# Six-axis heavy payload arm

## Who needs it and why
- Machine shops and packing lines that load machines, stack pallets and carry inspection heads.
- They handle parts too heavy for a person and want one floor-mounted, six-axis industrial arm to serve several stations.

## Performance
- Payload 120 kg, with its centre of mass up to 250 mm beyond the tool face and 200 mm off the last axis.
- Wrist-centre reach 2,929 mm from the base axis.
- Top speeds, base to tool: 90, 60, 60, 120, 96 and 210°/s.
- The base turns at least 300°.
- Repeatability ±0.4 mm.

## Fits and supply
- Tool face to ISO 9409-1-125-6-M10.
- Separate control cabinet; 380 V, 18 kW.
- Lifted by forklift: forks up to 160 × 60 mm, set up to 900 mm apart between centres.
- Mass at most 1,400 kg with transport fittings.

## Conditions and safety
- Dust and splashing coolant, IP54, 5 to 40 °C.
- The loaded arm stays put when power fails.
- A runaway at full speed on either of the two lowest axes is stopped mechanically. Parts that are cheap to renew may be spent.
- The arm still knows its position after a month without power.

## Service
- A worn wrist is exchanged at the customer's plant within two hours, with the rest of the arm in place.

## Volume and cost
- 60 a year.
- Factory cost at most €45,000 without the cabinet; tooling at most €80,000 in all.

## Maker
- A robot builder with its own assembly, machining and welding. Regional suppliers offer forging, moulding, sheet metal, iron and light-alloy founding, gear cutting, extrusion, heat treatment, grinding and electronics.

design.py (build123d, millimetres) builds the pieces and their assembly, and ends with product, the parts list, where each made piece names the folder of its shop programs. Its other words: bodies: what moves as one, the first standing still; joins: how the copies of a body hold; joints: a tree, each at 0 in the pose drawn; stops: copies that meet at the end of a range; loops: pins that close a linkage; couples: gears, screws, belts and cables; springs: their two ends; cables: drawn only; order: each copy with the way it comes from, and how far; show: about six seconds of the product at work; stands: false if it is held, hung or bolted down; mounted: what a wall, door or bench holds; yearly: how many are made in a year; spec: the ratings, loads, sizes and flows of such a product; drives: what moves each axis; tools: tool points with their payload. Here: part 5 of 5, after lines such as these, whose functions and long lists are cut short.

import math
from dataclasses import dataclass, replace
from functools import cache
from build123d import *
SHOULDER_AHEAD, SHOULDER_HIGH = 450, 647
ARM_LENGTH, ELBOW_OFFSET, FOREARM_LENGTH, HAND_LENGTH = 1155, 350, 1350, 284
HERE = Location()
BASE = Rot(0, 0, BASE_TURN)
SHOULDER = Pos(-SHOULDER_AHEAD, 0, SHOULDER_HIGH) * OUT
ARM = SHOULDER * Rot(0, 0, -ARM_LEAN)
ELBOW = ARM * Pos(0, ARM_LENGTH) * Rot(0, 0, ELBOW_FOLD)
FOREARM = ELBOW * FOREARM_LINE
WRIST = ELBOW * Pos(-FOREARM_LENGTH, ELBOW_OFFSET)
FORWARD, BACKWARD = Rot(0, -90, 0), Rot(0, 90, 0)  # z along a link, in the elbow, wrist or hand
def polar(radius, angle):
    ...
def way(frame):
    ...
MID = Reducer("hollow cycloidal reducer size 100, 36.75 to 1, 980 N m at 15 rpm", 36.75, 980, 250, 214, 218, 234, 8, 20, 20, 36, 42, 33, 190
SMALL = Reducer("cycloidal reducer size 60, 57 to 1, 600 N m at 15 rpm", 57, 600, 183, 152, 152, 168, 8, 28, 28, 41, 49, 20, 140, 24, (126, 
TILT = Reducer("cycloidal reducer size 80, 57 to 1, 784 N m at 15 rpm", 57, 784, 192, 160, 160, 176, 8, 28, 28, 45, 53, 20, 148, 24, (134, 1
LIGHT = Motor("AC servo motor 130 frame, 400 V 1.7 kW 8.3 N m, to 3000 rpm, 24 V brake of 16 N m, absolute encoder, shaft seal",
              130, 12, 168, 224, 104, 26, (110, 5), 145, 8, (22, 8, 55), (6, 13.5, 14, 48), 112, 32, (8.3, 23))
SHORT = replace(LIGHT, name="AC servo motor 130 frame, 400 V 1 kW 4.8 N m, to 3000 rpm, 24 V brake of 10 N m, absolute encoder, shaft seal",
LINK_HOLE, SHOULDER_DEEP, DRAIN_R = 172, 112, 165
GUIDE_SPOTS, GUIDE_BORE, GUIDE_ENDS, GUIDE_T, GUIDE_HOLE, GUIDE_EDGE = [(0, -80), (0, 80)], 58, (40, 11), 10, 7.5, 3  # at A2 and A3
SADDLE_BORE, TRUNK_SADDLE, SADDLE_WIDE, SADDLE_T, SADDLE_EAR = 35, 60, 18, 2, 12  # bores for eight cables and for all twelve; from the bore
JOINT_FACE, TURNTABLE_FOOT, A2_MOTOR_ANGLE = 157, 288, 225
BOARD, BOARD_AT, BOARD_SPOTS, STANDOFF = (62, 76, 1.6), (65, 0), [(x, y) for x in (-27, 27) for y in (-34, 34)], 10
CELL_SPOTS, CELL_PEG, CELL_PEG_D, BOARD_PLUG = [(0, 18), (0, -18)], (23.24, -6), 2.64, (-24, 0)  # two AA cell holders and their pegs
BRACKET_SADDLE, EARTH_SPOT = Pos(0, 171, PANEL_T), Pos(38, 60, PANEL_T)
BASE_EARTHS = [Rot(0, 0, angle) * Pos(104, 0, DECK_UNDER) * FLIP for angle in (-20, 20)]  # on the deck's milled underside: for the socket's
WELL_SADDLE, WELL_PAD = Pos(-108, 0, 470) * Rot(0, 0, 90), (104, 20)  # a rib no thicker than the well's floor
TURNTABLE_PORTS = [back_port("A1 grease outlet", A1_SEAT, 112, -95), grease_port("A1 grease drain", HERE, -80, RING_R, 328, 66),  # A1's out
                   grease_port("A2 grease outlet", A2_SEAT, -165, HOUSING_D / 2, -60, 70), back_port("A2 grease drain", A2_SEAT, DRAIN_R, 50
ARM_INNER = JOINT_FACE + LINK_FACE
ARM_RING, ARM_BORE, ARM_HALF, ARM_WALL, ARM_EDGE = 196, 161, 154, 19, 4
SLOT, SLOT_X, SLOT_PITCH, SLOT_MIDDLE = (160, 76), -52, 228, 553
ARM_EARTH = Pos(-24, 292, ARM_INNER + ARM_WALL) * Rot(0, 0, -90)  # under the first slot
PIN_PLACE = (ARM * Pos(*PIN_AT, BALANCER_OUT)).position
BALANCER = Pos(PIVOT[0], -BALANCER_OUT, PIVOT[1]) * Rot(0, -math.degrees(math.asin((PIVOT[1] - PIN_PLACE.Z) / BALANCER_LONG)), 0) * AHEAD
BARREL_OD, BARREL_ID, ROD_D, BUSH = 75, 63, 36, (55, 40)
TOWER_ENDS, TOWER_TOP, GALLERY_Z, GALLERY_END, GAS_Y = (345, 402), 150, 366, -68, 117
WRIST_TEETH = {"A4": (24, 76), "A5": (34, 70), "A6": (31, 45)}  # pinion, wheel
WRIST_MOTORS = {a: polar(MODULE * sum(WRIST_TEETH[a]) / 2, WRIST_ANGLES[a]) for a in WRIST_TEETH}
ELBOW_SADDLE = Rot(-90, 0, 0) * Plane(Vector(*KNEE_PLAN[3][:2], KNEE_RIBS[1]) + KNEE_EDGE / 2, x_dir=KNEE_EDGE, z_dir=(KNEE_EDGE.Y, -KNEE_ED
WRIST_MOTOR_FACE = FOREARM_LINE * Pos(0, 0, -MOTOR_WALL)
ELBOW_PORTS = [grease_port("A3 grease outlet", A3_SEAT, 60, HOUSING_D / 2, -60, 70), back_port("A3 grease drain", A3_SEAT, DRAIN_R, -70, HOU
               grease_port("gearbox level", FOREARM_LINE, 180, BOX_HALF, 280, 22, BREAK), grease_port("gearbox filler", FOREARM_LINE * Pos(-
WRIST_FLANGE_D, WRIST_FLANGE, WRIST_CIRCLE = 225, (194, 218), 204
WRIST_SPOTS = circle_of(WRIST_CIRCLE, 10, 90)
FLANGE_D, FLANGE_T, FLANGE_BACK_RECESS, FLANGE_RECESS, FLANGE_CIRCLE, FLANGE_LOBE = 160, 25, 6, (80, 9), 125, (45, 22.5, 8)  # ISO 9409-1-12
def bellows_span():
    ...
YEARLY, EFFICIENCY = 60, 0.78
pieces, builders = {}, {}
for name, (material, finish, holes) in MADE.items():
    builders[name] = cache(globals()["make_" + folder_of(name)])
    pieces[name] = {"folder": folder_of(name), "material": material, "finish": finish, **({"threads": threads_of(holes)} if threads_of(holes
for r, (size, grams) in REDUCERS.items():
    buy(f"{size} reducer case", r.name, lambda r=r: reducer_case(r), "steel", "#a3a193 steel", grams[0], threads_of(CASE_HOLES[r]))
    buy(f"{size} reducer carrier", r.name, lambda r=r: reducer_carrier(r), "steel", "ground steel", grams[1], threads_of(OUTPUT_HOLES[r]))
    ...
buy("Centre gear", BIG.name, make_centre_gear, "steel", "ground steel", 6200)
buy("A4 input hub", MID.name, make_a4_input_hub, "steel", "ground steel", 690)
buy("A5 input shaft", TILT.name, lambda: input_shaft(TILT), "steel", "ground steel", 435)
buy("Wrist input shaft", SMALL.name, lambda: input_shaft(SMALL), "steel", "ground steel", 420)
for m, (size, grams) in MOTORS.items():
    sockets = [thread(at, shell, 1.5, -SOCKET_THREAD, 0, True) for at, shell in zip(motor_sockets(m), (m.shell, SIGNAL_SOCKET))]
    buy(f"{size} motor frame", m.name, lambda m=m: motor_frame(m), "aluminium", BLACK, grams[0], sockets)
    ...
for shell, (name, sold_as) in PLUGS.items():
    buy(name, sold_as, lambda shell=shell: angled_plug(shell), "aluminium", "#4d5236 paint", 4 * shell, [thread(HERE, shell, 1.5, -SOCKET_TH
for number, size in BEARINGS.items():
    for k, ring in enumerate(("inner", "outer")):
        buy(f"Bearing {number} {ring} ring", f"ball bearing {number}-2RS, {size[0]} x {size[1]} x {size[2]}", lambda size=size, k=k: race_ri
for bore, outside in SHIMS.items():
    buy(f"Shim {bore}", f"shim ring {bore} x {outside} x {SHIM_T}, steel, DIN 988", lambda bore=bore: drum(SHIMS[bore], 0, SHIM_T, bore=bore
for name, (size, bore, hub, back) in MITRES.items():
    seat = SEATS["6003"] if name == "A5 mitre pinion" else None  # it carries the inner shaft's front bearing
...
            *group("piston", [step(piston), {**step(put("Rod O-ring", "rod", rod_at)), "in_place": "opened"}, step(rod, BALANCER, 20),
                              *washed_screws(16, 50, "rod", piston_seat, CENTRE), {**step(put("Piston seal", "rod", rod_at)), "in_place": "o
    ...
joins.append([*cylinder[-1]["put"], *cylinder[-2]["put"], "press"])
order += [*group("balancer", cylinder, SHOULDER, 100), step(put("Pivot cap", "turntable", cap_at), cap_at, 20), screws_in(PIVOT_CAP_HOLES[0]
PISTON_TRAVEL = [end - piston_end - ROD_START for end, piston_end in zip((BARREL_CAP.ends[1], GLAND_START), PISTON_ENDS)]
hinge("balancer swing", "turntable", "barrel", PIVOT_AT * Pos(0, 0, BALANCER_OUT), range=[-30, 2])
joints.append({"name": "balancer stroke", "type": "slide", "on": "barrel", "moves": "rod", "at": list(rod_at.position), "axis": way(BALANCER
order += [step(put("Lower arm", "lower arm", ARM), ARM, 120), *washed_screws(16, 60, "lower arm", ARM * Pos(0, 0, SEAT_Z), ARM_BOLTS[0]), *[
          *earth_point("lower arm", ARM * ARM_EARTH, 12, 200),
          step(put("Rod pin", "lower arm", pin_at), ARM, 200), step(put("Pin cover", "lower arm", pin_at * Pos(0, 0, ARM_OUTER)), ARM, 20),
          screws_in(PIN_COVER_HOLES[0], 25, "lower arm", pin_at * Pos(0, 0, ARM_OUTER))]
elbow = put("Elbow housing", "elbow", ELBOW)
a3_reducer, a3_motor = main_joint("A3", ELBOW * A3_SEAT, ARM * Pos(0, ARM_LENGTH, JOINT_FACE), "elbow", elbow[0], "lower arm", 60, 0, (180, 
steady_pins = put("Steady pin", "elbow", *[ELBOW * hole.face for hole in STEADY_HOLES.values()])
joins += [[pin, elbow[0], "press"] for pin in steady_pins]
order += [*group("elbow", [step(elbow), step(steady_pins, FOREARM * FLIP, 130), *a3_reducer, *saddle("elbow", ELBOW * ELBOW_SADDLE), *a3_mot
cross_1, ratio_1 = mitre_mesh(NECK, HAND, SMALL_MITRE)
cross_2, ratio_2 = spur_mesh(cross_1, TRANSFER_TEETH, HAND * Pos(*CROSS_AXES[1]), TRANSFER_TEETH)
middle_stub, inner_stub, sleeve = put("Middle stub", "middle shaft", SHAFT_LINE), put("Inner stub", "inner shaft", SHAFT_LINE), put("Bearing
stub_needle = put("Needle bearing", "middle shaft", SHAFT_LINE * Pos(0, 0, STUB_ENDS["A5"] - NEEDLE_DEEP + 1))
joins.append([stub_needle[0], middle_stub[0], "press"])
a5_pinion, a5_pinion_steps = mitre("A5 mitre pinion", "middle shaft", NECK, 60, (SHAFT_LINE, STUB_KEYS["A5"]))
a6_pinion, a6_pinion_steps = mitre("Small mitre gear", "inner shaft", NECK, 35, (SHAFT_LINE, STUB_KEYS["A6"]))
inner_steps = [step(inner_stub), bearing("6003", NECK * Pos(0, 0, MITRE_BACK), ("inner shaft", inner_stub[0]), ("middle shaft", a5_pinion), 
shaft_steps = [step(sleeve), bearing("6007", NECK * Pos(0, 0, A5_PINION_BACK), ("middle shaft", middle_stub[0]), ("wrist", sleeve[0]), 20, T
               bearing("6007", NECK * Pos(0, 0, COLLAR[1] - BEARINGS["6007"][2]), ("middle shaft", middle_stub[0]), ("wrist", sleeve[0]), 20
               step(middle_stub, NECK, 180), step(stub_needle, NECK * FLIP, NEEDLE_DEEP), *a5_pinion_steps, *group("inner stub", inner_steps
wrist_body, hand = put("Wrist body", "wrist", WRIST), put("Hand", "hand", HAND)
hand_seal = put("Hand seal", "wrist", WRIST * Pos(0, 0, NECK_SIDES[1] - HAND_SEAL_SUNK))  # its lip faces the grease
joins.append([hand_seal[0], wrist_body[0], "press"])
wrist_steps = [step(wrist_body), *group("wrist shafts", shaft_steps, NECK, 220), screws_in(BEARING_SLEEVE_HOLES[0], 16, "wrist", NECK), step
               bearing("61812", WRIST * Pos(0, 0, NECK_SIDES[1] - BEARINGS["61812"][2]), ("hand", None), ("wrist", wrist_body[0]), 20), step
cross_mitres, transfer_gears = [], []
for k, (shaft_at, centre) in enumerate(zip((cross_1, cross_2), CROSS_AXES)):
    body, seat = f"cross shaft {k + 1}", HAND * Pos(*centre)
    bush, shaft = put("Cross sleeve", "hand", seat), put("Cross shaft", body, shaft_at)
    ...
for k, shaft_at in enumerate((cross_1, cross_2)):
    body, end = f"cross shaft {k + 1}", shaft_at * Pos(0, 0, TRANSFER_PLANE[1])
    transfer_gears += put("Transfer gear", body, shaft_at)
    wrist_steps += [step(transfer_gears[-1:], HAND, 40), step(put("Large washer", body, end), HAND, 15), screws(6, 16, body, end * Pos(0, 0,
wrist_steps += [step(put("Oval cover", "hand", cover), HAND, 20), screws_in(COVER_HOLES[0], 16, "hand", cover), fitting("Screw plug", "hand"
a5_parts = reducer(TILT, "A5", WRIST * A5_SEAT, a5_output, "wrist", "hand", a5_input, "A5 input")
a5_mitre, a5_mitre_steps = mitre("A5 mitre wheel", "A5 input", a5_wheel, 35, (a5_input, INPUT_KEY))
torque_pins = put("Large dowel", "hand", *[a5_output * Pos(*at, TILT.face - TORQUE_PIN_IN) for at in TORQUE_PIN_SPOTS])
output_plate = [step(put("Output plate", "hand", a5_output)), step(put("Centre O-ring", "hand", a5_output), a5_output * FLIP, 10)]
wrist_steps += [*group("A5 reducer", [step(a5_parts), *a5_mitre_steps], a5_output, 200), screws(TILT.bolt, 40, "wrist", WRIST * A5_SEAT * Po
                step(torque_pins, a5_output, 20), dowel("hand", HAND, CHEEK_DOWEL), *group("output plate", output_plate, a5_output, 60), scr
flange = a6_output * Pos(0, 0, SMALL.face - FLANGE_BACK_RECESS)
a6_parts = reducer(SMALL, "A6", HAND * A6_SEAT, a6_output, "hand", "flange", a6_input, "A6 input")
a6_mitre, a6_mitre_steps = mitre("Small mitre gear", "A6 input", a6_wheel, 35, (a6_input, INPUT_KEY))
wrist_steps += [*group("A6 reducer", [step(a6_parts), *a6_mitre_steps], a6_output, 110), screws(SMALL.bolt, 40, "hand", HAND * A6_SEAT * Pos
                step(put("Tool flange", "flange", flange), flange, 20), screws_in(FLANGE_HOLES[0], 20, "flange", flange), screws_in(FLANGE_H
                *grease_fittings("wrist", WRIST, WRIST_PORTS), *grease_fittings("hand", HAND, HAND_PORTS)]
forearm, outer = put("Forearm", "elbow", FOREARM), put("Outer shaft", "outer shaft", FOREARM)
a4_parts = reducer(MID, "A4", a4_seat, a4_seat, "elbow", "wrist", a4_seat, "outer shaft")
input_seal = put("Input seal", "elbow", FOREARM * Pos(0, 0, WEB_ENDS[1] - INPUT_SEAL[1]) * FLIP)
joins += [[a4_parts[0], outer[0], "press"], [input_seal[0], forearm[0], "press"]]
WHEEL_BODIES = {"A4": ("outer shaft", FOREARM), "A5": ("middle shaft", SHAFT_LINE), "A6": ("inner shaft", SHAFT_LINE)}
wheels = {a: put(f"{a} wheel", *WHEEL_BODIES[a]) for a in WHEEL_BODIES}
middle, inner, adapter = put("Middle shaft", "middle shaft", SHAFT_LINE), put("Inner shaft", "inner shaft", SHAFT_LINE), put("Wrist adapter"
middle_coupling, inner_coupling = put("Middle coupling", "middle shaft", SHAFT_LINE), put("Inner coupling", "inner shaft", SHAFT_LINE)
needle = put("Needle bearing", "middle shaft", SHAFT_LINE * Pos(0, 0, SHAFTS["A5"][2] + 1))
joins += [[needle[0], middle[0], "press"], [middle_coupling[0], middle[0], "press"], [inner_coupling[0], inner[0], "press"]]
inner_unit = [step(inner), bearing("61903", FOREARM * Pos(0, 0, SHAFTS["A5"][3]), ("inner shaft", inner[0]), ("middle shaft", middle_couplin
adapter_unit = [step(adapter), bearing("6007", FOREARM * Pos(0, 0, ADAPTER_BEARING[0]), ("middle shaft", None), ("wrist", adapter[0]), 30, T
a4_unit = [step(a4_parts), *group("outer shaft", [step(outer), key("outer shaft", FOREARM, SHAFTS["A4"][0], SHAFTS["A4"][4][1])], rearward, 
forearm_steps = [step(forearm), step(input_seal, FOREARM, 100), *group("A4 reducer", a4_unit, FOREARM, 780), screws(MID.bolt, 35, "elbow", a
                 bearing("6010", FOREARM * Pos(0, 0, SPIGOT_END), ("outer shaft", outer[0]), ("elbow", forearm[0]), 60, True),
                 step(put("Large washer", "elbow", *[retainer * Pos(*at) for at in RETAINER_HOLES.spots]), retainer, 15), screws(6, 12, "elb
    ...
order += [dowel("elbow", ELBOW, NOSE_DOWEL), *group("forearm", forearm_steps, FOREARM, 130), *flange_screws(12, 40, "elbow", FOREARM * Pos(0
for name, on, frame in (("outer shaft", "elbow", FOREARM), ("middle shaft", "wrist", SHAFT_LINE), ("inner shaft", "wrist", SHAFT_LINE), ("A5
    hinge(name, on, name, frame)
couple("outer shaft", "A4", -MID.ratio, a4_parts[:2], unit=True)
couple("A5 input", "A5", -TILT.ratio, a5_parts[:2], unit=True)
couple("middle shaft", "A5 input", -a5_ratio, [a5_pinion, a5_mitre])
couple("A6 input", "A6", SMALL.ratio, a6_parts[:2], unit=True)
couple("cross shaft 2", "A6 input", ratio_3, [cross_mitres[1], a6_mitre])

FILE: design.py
couple("cross shaft 1", "cross shaft 2", ratio_2, transfer_gears)
couple("inner shaft", "cross shaft 1", -ratio_1, [a6_pinion, cross_mitres[0]])
for axis, m, r, speed, socket_turn, plug_turn, more in (("A6", SHORT, SMALL, 210, 90, (180, 180), {"with": "A5"}), ("A5", LIGHT, TILT, 96, 0, (180, 180), {"with": "A4"}), ("A4", LIGHT, MID, 120, 0, (195, 205), {})):
    (body, frame), (teeth, wheel_teeth) = WHEEL_BODIES[axis], WRIST_TEETH[axis]
    seat = ELBOW * WRIST_MOTOR_FACE * Pos(*WRIST_MOTORS[axis]) * Rot(0, 0, socket_turn)
    steps, by = motor(m, axis, seat, "elbow", frame, wheel_teeth, wheels[axis][0], body, teeth, plug_turn)
    order += steps
    drive(axis, by, m, r, r.ratio * wheel_teeth / teeth, speed, **more)

order += [*group("wrist", wrist_steps, FOREARM, 70), *flange_screws(10, 45, "wrist", WRIST * Pos(WRIST_FLANGE[0], 0, 0) * FORWARD, WRIST_SPOTS)]
order += grease_fittings("turntable", HERE, TURNTABLE_PORTS) + grease_fittings("elbow", ELBOW, ELBOW_PORTS)


# ================================================================ the harness
# All rails come from the control cabinet (380 V, 50 Hz, 18 kW) through the two sockets on the base:
#   motor rail, 400 V from six servo drives, upper socket, one module of four 40 A contacts a motor for its phases and earth:
#     A1, A2, A3 12 A (peak 34 A) on 4 x 4 mm2 to plugs of 46 A; A4, A5 5.4 A (17 A) and A6 3.5 A (11 A) on 4 x 1.5 mm2 to plugs of 23 A
#   brake rail, 24 V 6 A from the safety relay's two contactors, lower socket: one pair in each motor's power cable, 1 A a brake
#   encoder rail, 5 V 1.5 A from the drives, lower socket: one screened cable a motor, with its data pair; each encoder also reads its winding's temperature
#   backup rail, 3.6 V 0.3 mA from the battery board's two cells, each behind a resistor and a diode: a lead to the lower socket, and on through the encoder cables
#   earth: from the upper socket's two earth terminals one wire to the base casting and one to the lower arm; a strap from the casting to the connector plate; turntable and elbow through their motors' frames and power cables
# The cabinet holds the main switch and the fuses, and its drives limit each motor's current. Its controller caps their joint draw at 18 kW.
# The stop buttons of the pendant and the cabinet open the safety relay, which takes the torque off the drives and lets the brakes fall in.
# A sleeve holds the bundle together and fills the saddles and the boot, not drawn
# The bundle is clamped on both sides of each joint, untwisted at the middle of the joint's range; its twist is not drawn
# A1's 175 degrees each way are spread over 1.1 m, 160 degrees a metre: a loose loop in the base gives the slack, and lets water drip off below the sockets.
ARM_EARTH_CORE, EARTH_WIRE, BUNDLE_TURN = (5, 17.5, 270), "#9db82a rubber", 172  # the last: how the bundle lies in the base's saddle
CORES = {  # each motor's power and encoder cable: diameter, and its place in the bundle as radius and angle
    "A1": ((13, 23.5, 38), (7, 20.5, 6)), "A2": ((13, 23.5, 90), (7, 20.5, 122)), "A3": ((13, 0, 0), (7, 10.2, 90)),
    "A4": ((10, 11.7, 138), (7, 10.2, 186)), "A5": ((10, 11.7, 234), (7, 10.2, 282)), "A6": ((10, 11.7, 330), (7, 10.2, 30)),
}


def corner(body, frame, x, y, z, radius=0):
    return body, (frame * Pos(x, y, z)).position, radius


def stations(corners):
    """Points and directions along straights that are joined by bends."""
    legs = [(b[1] - a[1]).normalized() for a, b in zip(corners, corners[1:])]
    found = [(corners[0][0], corners[0][1], legs[0])]
    for (body, at, radius), before, after in zip(corners[1:], legs, legs[1:]):
        half = math.radians(before.get_angle(after)) / 2
        middle = (body, at + (after - before).normalized() * radius * (1 / math.cos(half) - 1) if radius else at, (before + after).normalized())
        found += [(body, at - before * radius * math.tan(half), before), middle, (body, at + after * radius * math.tan(half), after)] if radius else [middle]
    return found + [(corners[-1][0], corners[-1][1], legs[-1])]


def beside(trunk, offset):
    """The stations of a cable that keeps its place in the bundle."""
    found, heading = [], trunk[0][2]
    for body, at, along in trunk:
        offset -= (heading + along) * (offset.dot(along) / (1 + heading.dot(along)))
        found.append((body, at + offset, along))
        heading = along
    return found


IN_SADDLE = ARM_INNER + ARM_WALL + SADDLE_BORE / 2
IN_BASE = (BASE.inverse() * bracket_at * BRACKET_SADDLE * Pos(0, 0, TRUNK_SADDLE / 2)).position
ON_KNEE = list((ELBOW_SADDLE * Pos(0, 0, SADDLE_BORE / 2)).position)[::2]
IN_WELL = (WELL_SADDLE * Pos(0, 0, TRUNK_SADDLE / 2)).position

TRUNK = {  # the bundle's corners, up to where each motor's cables leave it; it twists freely in the three cable tubes
    "A1": [corner("base", BASE, IN_BASE.X + 15, 0, IN_BASE.Z), corner("base", BASE, 50, 0, IN_BASE.Z, 65), corner("base", BASE, 15, 165, 60, 65), corner("base", BASE, -155, 125, 50, 65),
           corner("base", BASE, -155, 0, 50, 65), corner("base", BASE, 0, 0, 50, 75), corner("turntable", HERE, 0, 0, IN_WELL.Z, 70), corner("turntable", HERE, IN_WELL.X - 12, 0, IN_WELL.Z)],
    "A2": [corner("turntable", HERE, -190, 0, IN_WELL.Z, 80), corner("turntable", HERE, -270, 12, SHOULDER_HIGH, 80), corner("turntable", HERE, -335, 12, SHOULDER_HIGH)],
    "A3": [corner("turntable", SHOULDER, 0, 0, -12, 55), corner("turntable", SHOULDER, 0, 0, 90, 100), corner("lower arm", ARM, 10, -38, 335, 55), corner("lower arm", ARM, 0, 195, 335, 70),
           corner("lower arm", ARM, SLOT_X, 280, IN_SADDLE, 70), corner("lower arm", ARM, SLOT_X, 830, IN_SADDLE, 70), corner("lower arm", ARM, 0, 950, 330, 70),
           corner("lower arm", ARM, 0, ARM_LENGTH, 330, 55), corner("elbow", ELBOW, 0, 0, JOINT_FACE - SHOULDER_DEEP - GUIDE_T)],
    "A6": [corner("elbow", ELBOW, 0, 0, 15, 60), corner("elbow", ELBOW, -25, -65, ON_KNEE[1], 44), corner("elbow", ELBOW, ON_KNEE[0], -65, ON_KNEE[1], 44), corner("elbow", ELBOW, ON_KNEE[0], 70, ON_KNEE[1])],
    "A5": [corner("elbow", ELBOW, ON_KNEE[0], 100, ON_KNEE[1], 45), corner("elbow", ELBOW, -188, 165, -175, 45), corner("elbow", ELBOW, -188, 340, -175)],
    "A4": [],
}
TAILS = {  # from the bundle to each plug: the straight after the bundle, the corners, the straight before the plug
    "A1": ((52, HERE, [(-160, 22, 640), (-50, 70, 650)], 70), (30, HERE, [(-148, 5, 600), (-60, 60, 700)], 60)),
    "A2": ((85, HERE, [], 60), (50, HERE, [(-385, 380, 590)], 60)),
    "A3": ((306, ELBOW, [], 90), (411, ELBOW, [], 100)),
    "A6": ((35, ELBOW, [], 75), (30, ELBOW, [], 80)),
    "A5": ((60, ELBOW, [], 45), (40, ELBOW, [], 50)),
    "A4": ((70, ELBOW, [(-142, 540, -160)], 50), (40, ELBOW, [(-69, 548, -160)], 60)),
}
cables, corners = [], []


def lay(d, through, finish="black rubber"):
    cables.append({"d": d, "finish": finish, "through": [[body, [round(v, 2) for v in at], [round(v, 4) for v in along]] for body, at, along in through]})


def contact(socket, x, y):
    """Behind a socket's insert, heading into the base."""
    return "base", (socket * Pos(x, y, -14)).position, -Vector(way(socket))


for k, (axis, more) in enumerate(TRUNK.items()):
    corners += more
    for (d, radius, angle), socket, plug, (lead, frame, bends, run_in) in zip(CORES[axis], sockets, plug_ends[axis], TAILS[axis]):
        across, up = polar(radius, angle + BUNDLE_TURN)
        *along_trunk, (body, start, heading) = beside(stations(corners), Vector(across, 0, up))
        tail = [start, start + heading * lead, *[(frame * Pos(*at)).position for at in bends], (plug * Pos(0, 0, run_in)).position, plug.position]
        lay(d, [contact(socket, 28 - 15 * (k % 3), 7.5 if k < 3 else -7.5), *along_trunk, *stations([(body, at, 3.5 * d) for at in tail])])
across, up = polar(ARM_EARTH_CORE[1], ARM_EARTH_CORE[2] + BUNDLE_TURN)
*along_trunk, (body, start, heading) = beside(stations(TRUNK["A1"] + TRUNK["A2"] + TRUNK["A3"][:3] + [corner("lower arm", ARM, 3, 130, 335)]), Vector(across, 0, up))
lug = [(ARM * ARM_EARTH * Pos(x, 0, 3.2)).position for x in (55, 24)]
lay(ARM_EARTH_CORE[0], [contact(sockets[0], -25, -7.5), *along_trunk, *stations([(body, at, 20) for at in (start, start + heading * 70, *lug)])], EARTH_WIRE)
(_, start, heading), plug = contact(sockets[1], -25, 7.5), board * Pos(*BOARD_PLUG, STANDOFF + 9)
lay(3, stations([("base", at, 10) for at in (start, start + heading * 50, (plug * Pos(0, 0, 45)).position, plug.position)]), "red rubber")
_, start, heading = contact(sockets[0], -25, 7.5)
leads = [[start, start + heading * 50], [(earth * Pos(x, 0, 3.2)).position for x in (24, 50)] + [(BASE * BASE_EARTHS[1] * Pos(100, 0, 40)).position]]
for lead, at in zip(leads, BASE_EARTHS):
    lay(ARM_EARTH_CORE[0], stations([("base", p, 16) for p in (*lead, *[(BASE * at * Pos(x, 0, 3.2)).position for x in (65, 24)])]), EARTH_WIRE)


def copies(name):
    return [at * builders[name]() for at in places[name]]


if __name__ == "__main__":
    assembly = Compound(children=[
        *copies("Base"),  # Base
        *copies("Turntable"),  # Turntable
        *copies("Tube seal"),  # Tube seal
        *copies("Centre gear"),  # Centre gear
        *copies("Main reducer carrier"),  # Main reducer carrier
        *copies("Main reducer case"),  # Main reducer case
        *copies("Main cycloid disc"),  # Main cycloid disc
        *copies("Main crankshaft"),  # Main crankshaft
        *copies("Main output bearing"),  # Main output bearing
        *copies("Main output seal"),  # Main output seal
        *copies("Main case O-ring"),  # Main case O-ring
        *copies("Bearing 61828 inner ring"),  # Bearing 61828 inner ring
        *copies("Bearing 61828 outer ring"),  # Bearing 61828 outer ring
        *copies("Cap screw M12x80"),  # Cap screw M12x80
        *copies("Cable tube"),  # Cable tube
        *copies("Tube O-ring"),  # Tube O-ring
        *copies("Cap screw M6x16"),  # Cap screw M6x16
        *copies("Grease nipple"),  # Grease nipple
        *copies("Tube boot"),  # Tube boot
        *copies("Harness saddle 60"),  # Harness saddle 60
        *copies("Cap screw M6x12"),  # Cap screw M6x12
        *copies("Motor plate"),  # Motor plate
        *copies("Plate O-ring"),  # Plate O-ring
        *copies("Cap screw M10x25"),  # Cap screw M10x25
        *copies("Motor O-ring"),  # Motor O-ring
        *copies("Large motor frame"),  # Large motor frame
        *copies("Large motor rotor"),  # Large motor rotor
        *copies("Large motor stator"),  # Large motor stator
        *copies("Large motor brake"),  # Large motor brake
        *copies("Large motor encoder"),  # Large motor encoder
        *copies("Large motor seal"),  # Large motor seal
        *copies("Large motor bearing"),  # Large motor bearing
        *copies("A1 pinion"),  # A1 pinion
        *copies("Cap screw M12x140"),  # Cap screw M12x140
        *copies("Bearing 61911 inner ring"),  # Bearing 61911 inner ring
        *copies("Bearing 61911 outer ring"),  # Bearing 61911 outer ring
        *copies("Cap screw M12x35"),  # Cap screw M12x35
        *copies("Main power plug"),  # Main power plug
        *copies("Encoder plug"),  # Encoder plug
        *copies("Stop dog"),  # Stop dog
        *copies("Pivot pin"),  # Pivot pin
        *copies("A1 stop"),  # A1 stop
        *copies("Crush tube"),  # Crush tube
        *copies("Stop rod"),  # Stop rod
        *copies("Stop washer"),  # Stop washer
        *copies("Cap screw M16x40"),  # Cap screw M16x40
        *copies("Fork pocket"),  # Fork pocket
        *copies("Pocket bar"),  # Pocket bar
        *copies("Cap screw M16x50"),  # Cap screw M16x50
        *copies("Earth lug"),  # Earth lug
        *copies("Contact washer"),  # Contact washer
        *copies("Connector plate"),  # Connector plate
        *copies("Harness bracket"),  # Harness bracket
        *copies("Plate gasket"),  # Plate gasket
        *copies("Motor socket"),  # Motor socket
        *copies("Encoder socket"),  # Encoder socket
        *copies("Cap screw M4x10"),  # Cap screw M4x10
        *copies("Cap screw M6x8"),  # Cap screw M6x8
        *copies("Cap screw M6x20"),  # Cap screw M6x20
        *copies("Lid gasket"),  # Lid gasket
        *copies("Battery lid"),  # Battery lid
        *copies("Standoff"),  # Standoff
        *copies("Cap screw M3x8"),  # Cap screw M3x8
        *copies("Battery board"),  # Battery board
        *copies("Cap screw M3x6"),  # Cap screw M3x6
        *copies("Harness guide"),  # Harness guide
        *copies("Large washer"),  # Large washer
        *copies("A2 pinion"),  # A2 pinion
        *copies("Cap screw M12x200"),  # Cap screw M12x200
        *copies("Stop dowel"),  # Stop dowel
        *copies("Dowel pin"),  # Dowel pin
        *copies("Forward stop"),  # Forward stop
        *copies("Buffer pad"),  # Buffer pad
        *copies("Cap screw M6x14"),  # Cap screw M6x14
        *copies("Cap screw M20x80"),  # Cap screw M20x80
        *copies("Cap screw M16x80"),  # Cap screw M16x80
        *copies("Rear stop"),  # Rear stop
        *copies("Rear eye"),  # Rear eye
        *copies("Barrel cap"),  # Barrel cap
        *copies("Barrel"),  # Barrel
        *copies("Head block"),  # Head block
        *copies("Gland"),  # Gland
        *copies("Piston rod"),  # Piston rod
        *copies("Piston"),  # Piston
        *copies("Rod eye"),  # Rod eye
        *copies("Eye bush"),  # Eye bush
        *copies("Rod bellows"),  # Rod bellows
        *copies("Rod O-ring"),  # Rod O-ring
        *copies("Washer M16"),  # Washer M16
        *copies("Piston seal"),  # Piston seal
        *copies("Rod seal"),  # Rod seal
        *copies("Gland O-ring"),  # Gland O-ring
        *copies("Cap screw M6x25"),  # Cap screw M6x25
        *copies("Rod stud"),  # Rod stud
        *copies("Bleed valve"),  # Bleed valve
        *copies("Accumulator"),  # Accumulator
        *copies("Pressure gauge"),  # Pressure gauge
        *copies("Filling valve"),  # Filling valve
        *copies("Drain cock"),  # Drain cock
        *copies("Burst plug"),  # Burst plug
        *copies("Breather"),  # Breather
        *copies("Nipple cap"),  # Nipple cap
        *copies("Pivot cap"),  # Pivot cap
        *copies("Lower arm"),  # Lower arm
        *copies("Cap screw M16x60"),  # Cap screw M16x60
        *copies("Harness saddle 35"),  # Harness saddle 35
        *copies("Rod pin"),  # Rod pin
        *copies("Pin cover"),  # Pin cover
        *copies("Cap screw M8x25"),  # Cap screw M8x25
        *copies("Elbow housing"),  # Elbow housing
        *copies("A3 pinion"),  # A3 pinion
        *copies("Cap screw M12x90"),  # Cap screw M12x90
        *copies("Steady pin"),  # Steady pin
        *copies("Large dowel"),  # Large dowel
        *copies("Middle stub"),  # Middle stub
        *copies("Inner stub"),  # Inner stub
        *copies("Bearing sleeve"),  # Bearing sleeve
        *copies("Needle bearing"),  # Needle bearing
        *copies("A5 mitre pinion"),  # A5 mitre pinion
        *copies("Shim 35"),  # Shim 35
        *copies("Parallel key"),  # Parallel key
        *copies("Set screw"),  # Set screw
        *copies("Small mitre gear"),  # Small mitre gear
        *copies("Shim 17"),  # Shim 17
        *copies("Bearing 6003 inner ring"),  # Bearing 6003 inner ring
        *copies("Bearing 6003 outer ring"),  # Bearing 6003 outer ring
        *copies("Bearing 6007 inner ring"),  # Bearing 6007 inner ring
        *copies("Bearing 6007 outer ring"),  # Bearing 6007 outer ring
        *copies("Wrist body"),  # Wrist body
        *copies("Hand"),  # Hand
        *copies("Hand seal"),  # Hand seal
        *copies("Cap screw M5x16"),  # Cap screw M5x16
        *copies("Bearing 61812 inner ring"),  # Bearing 61812 inner ring
        *copies("Bearing 61812 outer ring"),  # Bearing 61812 outer ring
        *copies("Cross sleeve"),  # Cross sleeve
        *copies("Cross shaft"),  # Cross shaft
        *copies("Transfer gear"),  # Transfer gear
        *copies("Oval cover"),  # Oval cover
        *copies("Screw plug"),  # Screw plug
        *copies("A5 input shaft"),  # A5 input shaft
        *copies("A5 reducer carrier"),  # A5 reducer carrier
        *copies("A5 reducer case"),  # A5 reducer case
        *copies("A5 cycloid disc"),  # A5 cycloid disc
        *copies("A5 crankshaft"),  # A5 crankshaft
        *copies("A5 output bearing"),  # A5 output bearing
        *copies("A5 output seal"),  # A5 output seal
        *copies("A5 case O-ring"),  # A5 case O-ring
        *copies("A5 mitre wheel"),  # A5 mitre wheel
        *copies("Output plate"),  # Output plate
        *copies("Centre O-ring"),  # Centre O-ring
        *copies("Cap screw M8x40"),  # Cap screw M8x40
        *copies("Cap screw M8x35"),  # Cap screw M8x35
        *copies("Cap screw M8x30"),  # Cap screw M8x30
        *copies("Wrist input shaft"),  # Wrist input shaft
        *copies("Wrist reducer carrier"),  # Wrist reducer carrier
        *copies("Wrist reducer case"),  # Wrist reducer case
        *copies("Wrist cycloid disc"),  # Wrist cycloid disc
        *copies("Wrist crankshaft"),  # Wrist crankshaft
        *copies("Wrist output bearing"),  # Wrist output bearing
        *copies("Wrist output seal"),  # Wrist output seal
        *copies("Wrist case O-ring"),  # Wrist case O-ring
        *copies("Tool flange"),  # Tool flange
        *copies("Cap screw M8x20"),  # Cap screw M8x20
        *copies("Cap screw M8x14"),  # Cap screw M8x14
        *copies("Taper plug"),  # Taper plug
        *copies("Forearm"),  # Forearm
        *copies("Outer shaft"),  # Outer shaft
        *copies("A4 input hub"),  # A4 input hub
        *copies("A4 reducer carrier"),  # A4 reducer carrier
        *copies("A4 reducer case"),  # A4 reducer case
        *copies("A4 cycloid disc"),  # A4 cycloid disc
        *copies("A4 crankshaft"),  # A4 crankshaft
        *copies("A4 output bearing"),  # A4 output bearing
        *copies("A4 output seal"),  # A4 output seal
        *copies("A4 case O-ring"),  # A4 case O-ring
        *copies("Input seal"),  # Input seal
        *copies("A4 wheel"),  # A4 wheel
        *copies("A5 wheel"),  # A5 wheel
        *copies("A6 wheel"),  # A6 wheel
        *copies("Middle shaft"),  # Middle shaft
        *copies("Inner shaft"),  # Inner shaft
        *copies("Wrist adapter"),  # Wrist adapter
        *copies("Middle coupling"),  # Middle coupling
        *copies("Inner coupling"),  # Inner coupling
        *copies("Bearing 61903 inner ring"),  # Bearing 61903 inner ring
        *copies("Bearing 61903 outer ring"),  # Bearing 61903 outer ring
        *copies("Bearing 6010 inner ring"),  # Bearing 6010 inner ring
        *copies("Bearing 6010 outer ring"),  # Bearing 6010 outer ring
        *copies("Cap screw M10x35"),  # Cap screw M10x35
        *copies("Washer M12"),  # Washer M12
        *copies("Cap screw M12x40"),  # Cap screw M12x40
        *copies("Short motor frame"),  # Short motor frame
        *copies("Short motor rotor"),  # Short motor rotor
        *copies("Short motor stator"),  # Short motor stator
        *copies("Short motor brake"),  # Short motor brake
        *copies("Short motor encoder"),  # Short motor encoder
        *copies("Short motor seal"),  # Short motor seal
        *copies("Short motor bearing"),  # Short motor bearing
        *copies("A6 pinion"),  # A6 pinion
        *copies("Wrist power plug"),  # Wrist power plug
        *copies("Small motor frame"),  # Small motor frame
        *copies("Small motor rotor"),  # Small motor rotor
        *copies("Small motor stator"),  # Small motor stator
        *copies("Small motor brake"),  # Small motor brake
        *copies("Small motor encoder"),  # Small motor encoder
        *copies("Small motor seal"),  # Small motor seal
        *copies("Small motor bearing"),  # Small motor bearing
        *copies("A5 pinion"),  # A5 pinion
        *copies("Bearing 6001 inner ring"),  # Bearing 6001 inner ring
        *copies("Bearing 6001 outer ring"),  # Bearing 6001 outer ring
        *copies("A4 pinion"),  # A4 pinion
        *copies("Washer M10"),  # Washer M10
        *copies("Cap screw M10x45"),  # Cap screw M10x45
    ])

product = {
    "name": "RR 120-2900 six-axis robot",
    "yearly": YEARLY,
    "pieces": pieces,
    "bodies": bodies,
    "joins": joins,
    "joints": joints,
    "couples": couples,
    "drives": drives,
    "loops": [{"between": ["rod", "lower arm"], "at": list(PIN_PLACE), "axis": way(ARM)}],
    "stops": [{"joint": "balancer stroke", "at": at, "between": [piston[0], end[0]]} for at, end in zip(PISTON_TRAVEL, (cap, gland))],
    "springs": [{"copy": bellows[0], "from": ["barrel", list((BALANCER * Pos(0, 0, bellows_span()[0])).position)], "to": ["rod", list((BALANCER * Pos(0, 0, bellows_span()[1])).position)]}],
    "tools": [{"on": "Tool flange-1", "at": list((flange * Pos(0, 0, FLANGE_T)).position), "payload_kg": 120}],
    "cables": cables,
    "order": order,
    "show": [
        {"move": {"A2": 45, "A3": -65, "A5": 20}, "seconds": 1.2},
        {"move": {"A2": 90, "A3": -85, "A5": -5, "A6": 90}, "seconds": 1},
        {"move": {"A1": 100, "A2": 50, "A3": -90, "A5": 40}, "seconds": 1.4},
        {"move": {"A1": 180, "A2": 75, "A3": -110, "A4": 90, "A5": -90, "A6": -180}, "seconds": 1.4},
        {"move": {"A1": 0, "A2": 0, "A3": 0, "A4": 0, "A5": 0, "A6": 0}, "seconds": 2},
    ],
    "stands": False,
    "mounted": base,
    "spec": {"grams": 1205000 + 55000, "volts": 380, "watts": 18000, "ip": 54, "mates": [["Tool flange-1", "PCD 125"]],
             "loads": [{"in": barrel[0], "bar": 180}],  # with the arm stretched out fast
             "flows": [{"of": "oil", "bar": 180, "bore": 6, "in": list((BALANCER * Pos(0, GAS_Y, GALLERY_Z)).position), "out": list((BALANCER * Pos(0, (ROD_D + BARREL_ID) / 4, GALLERY_Z - 20)).position)}]},
}
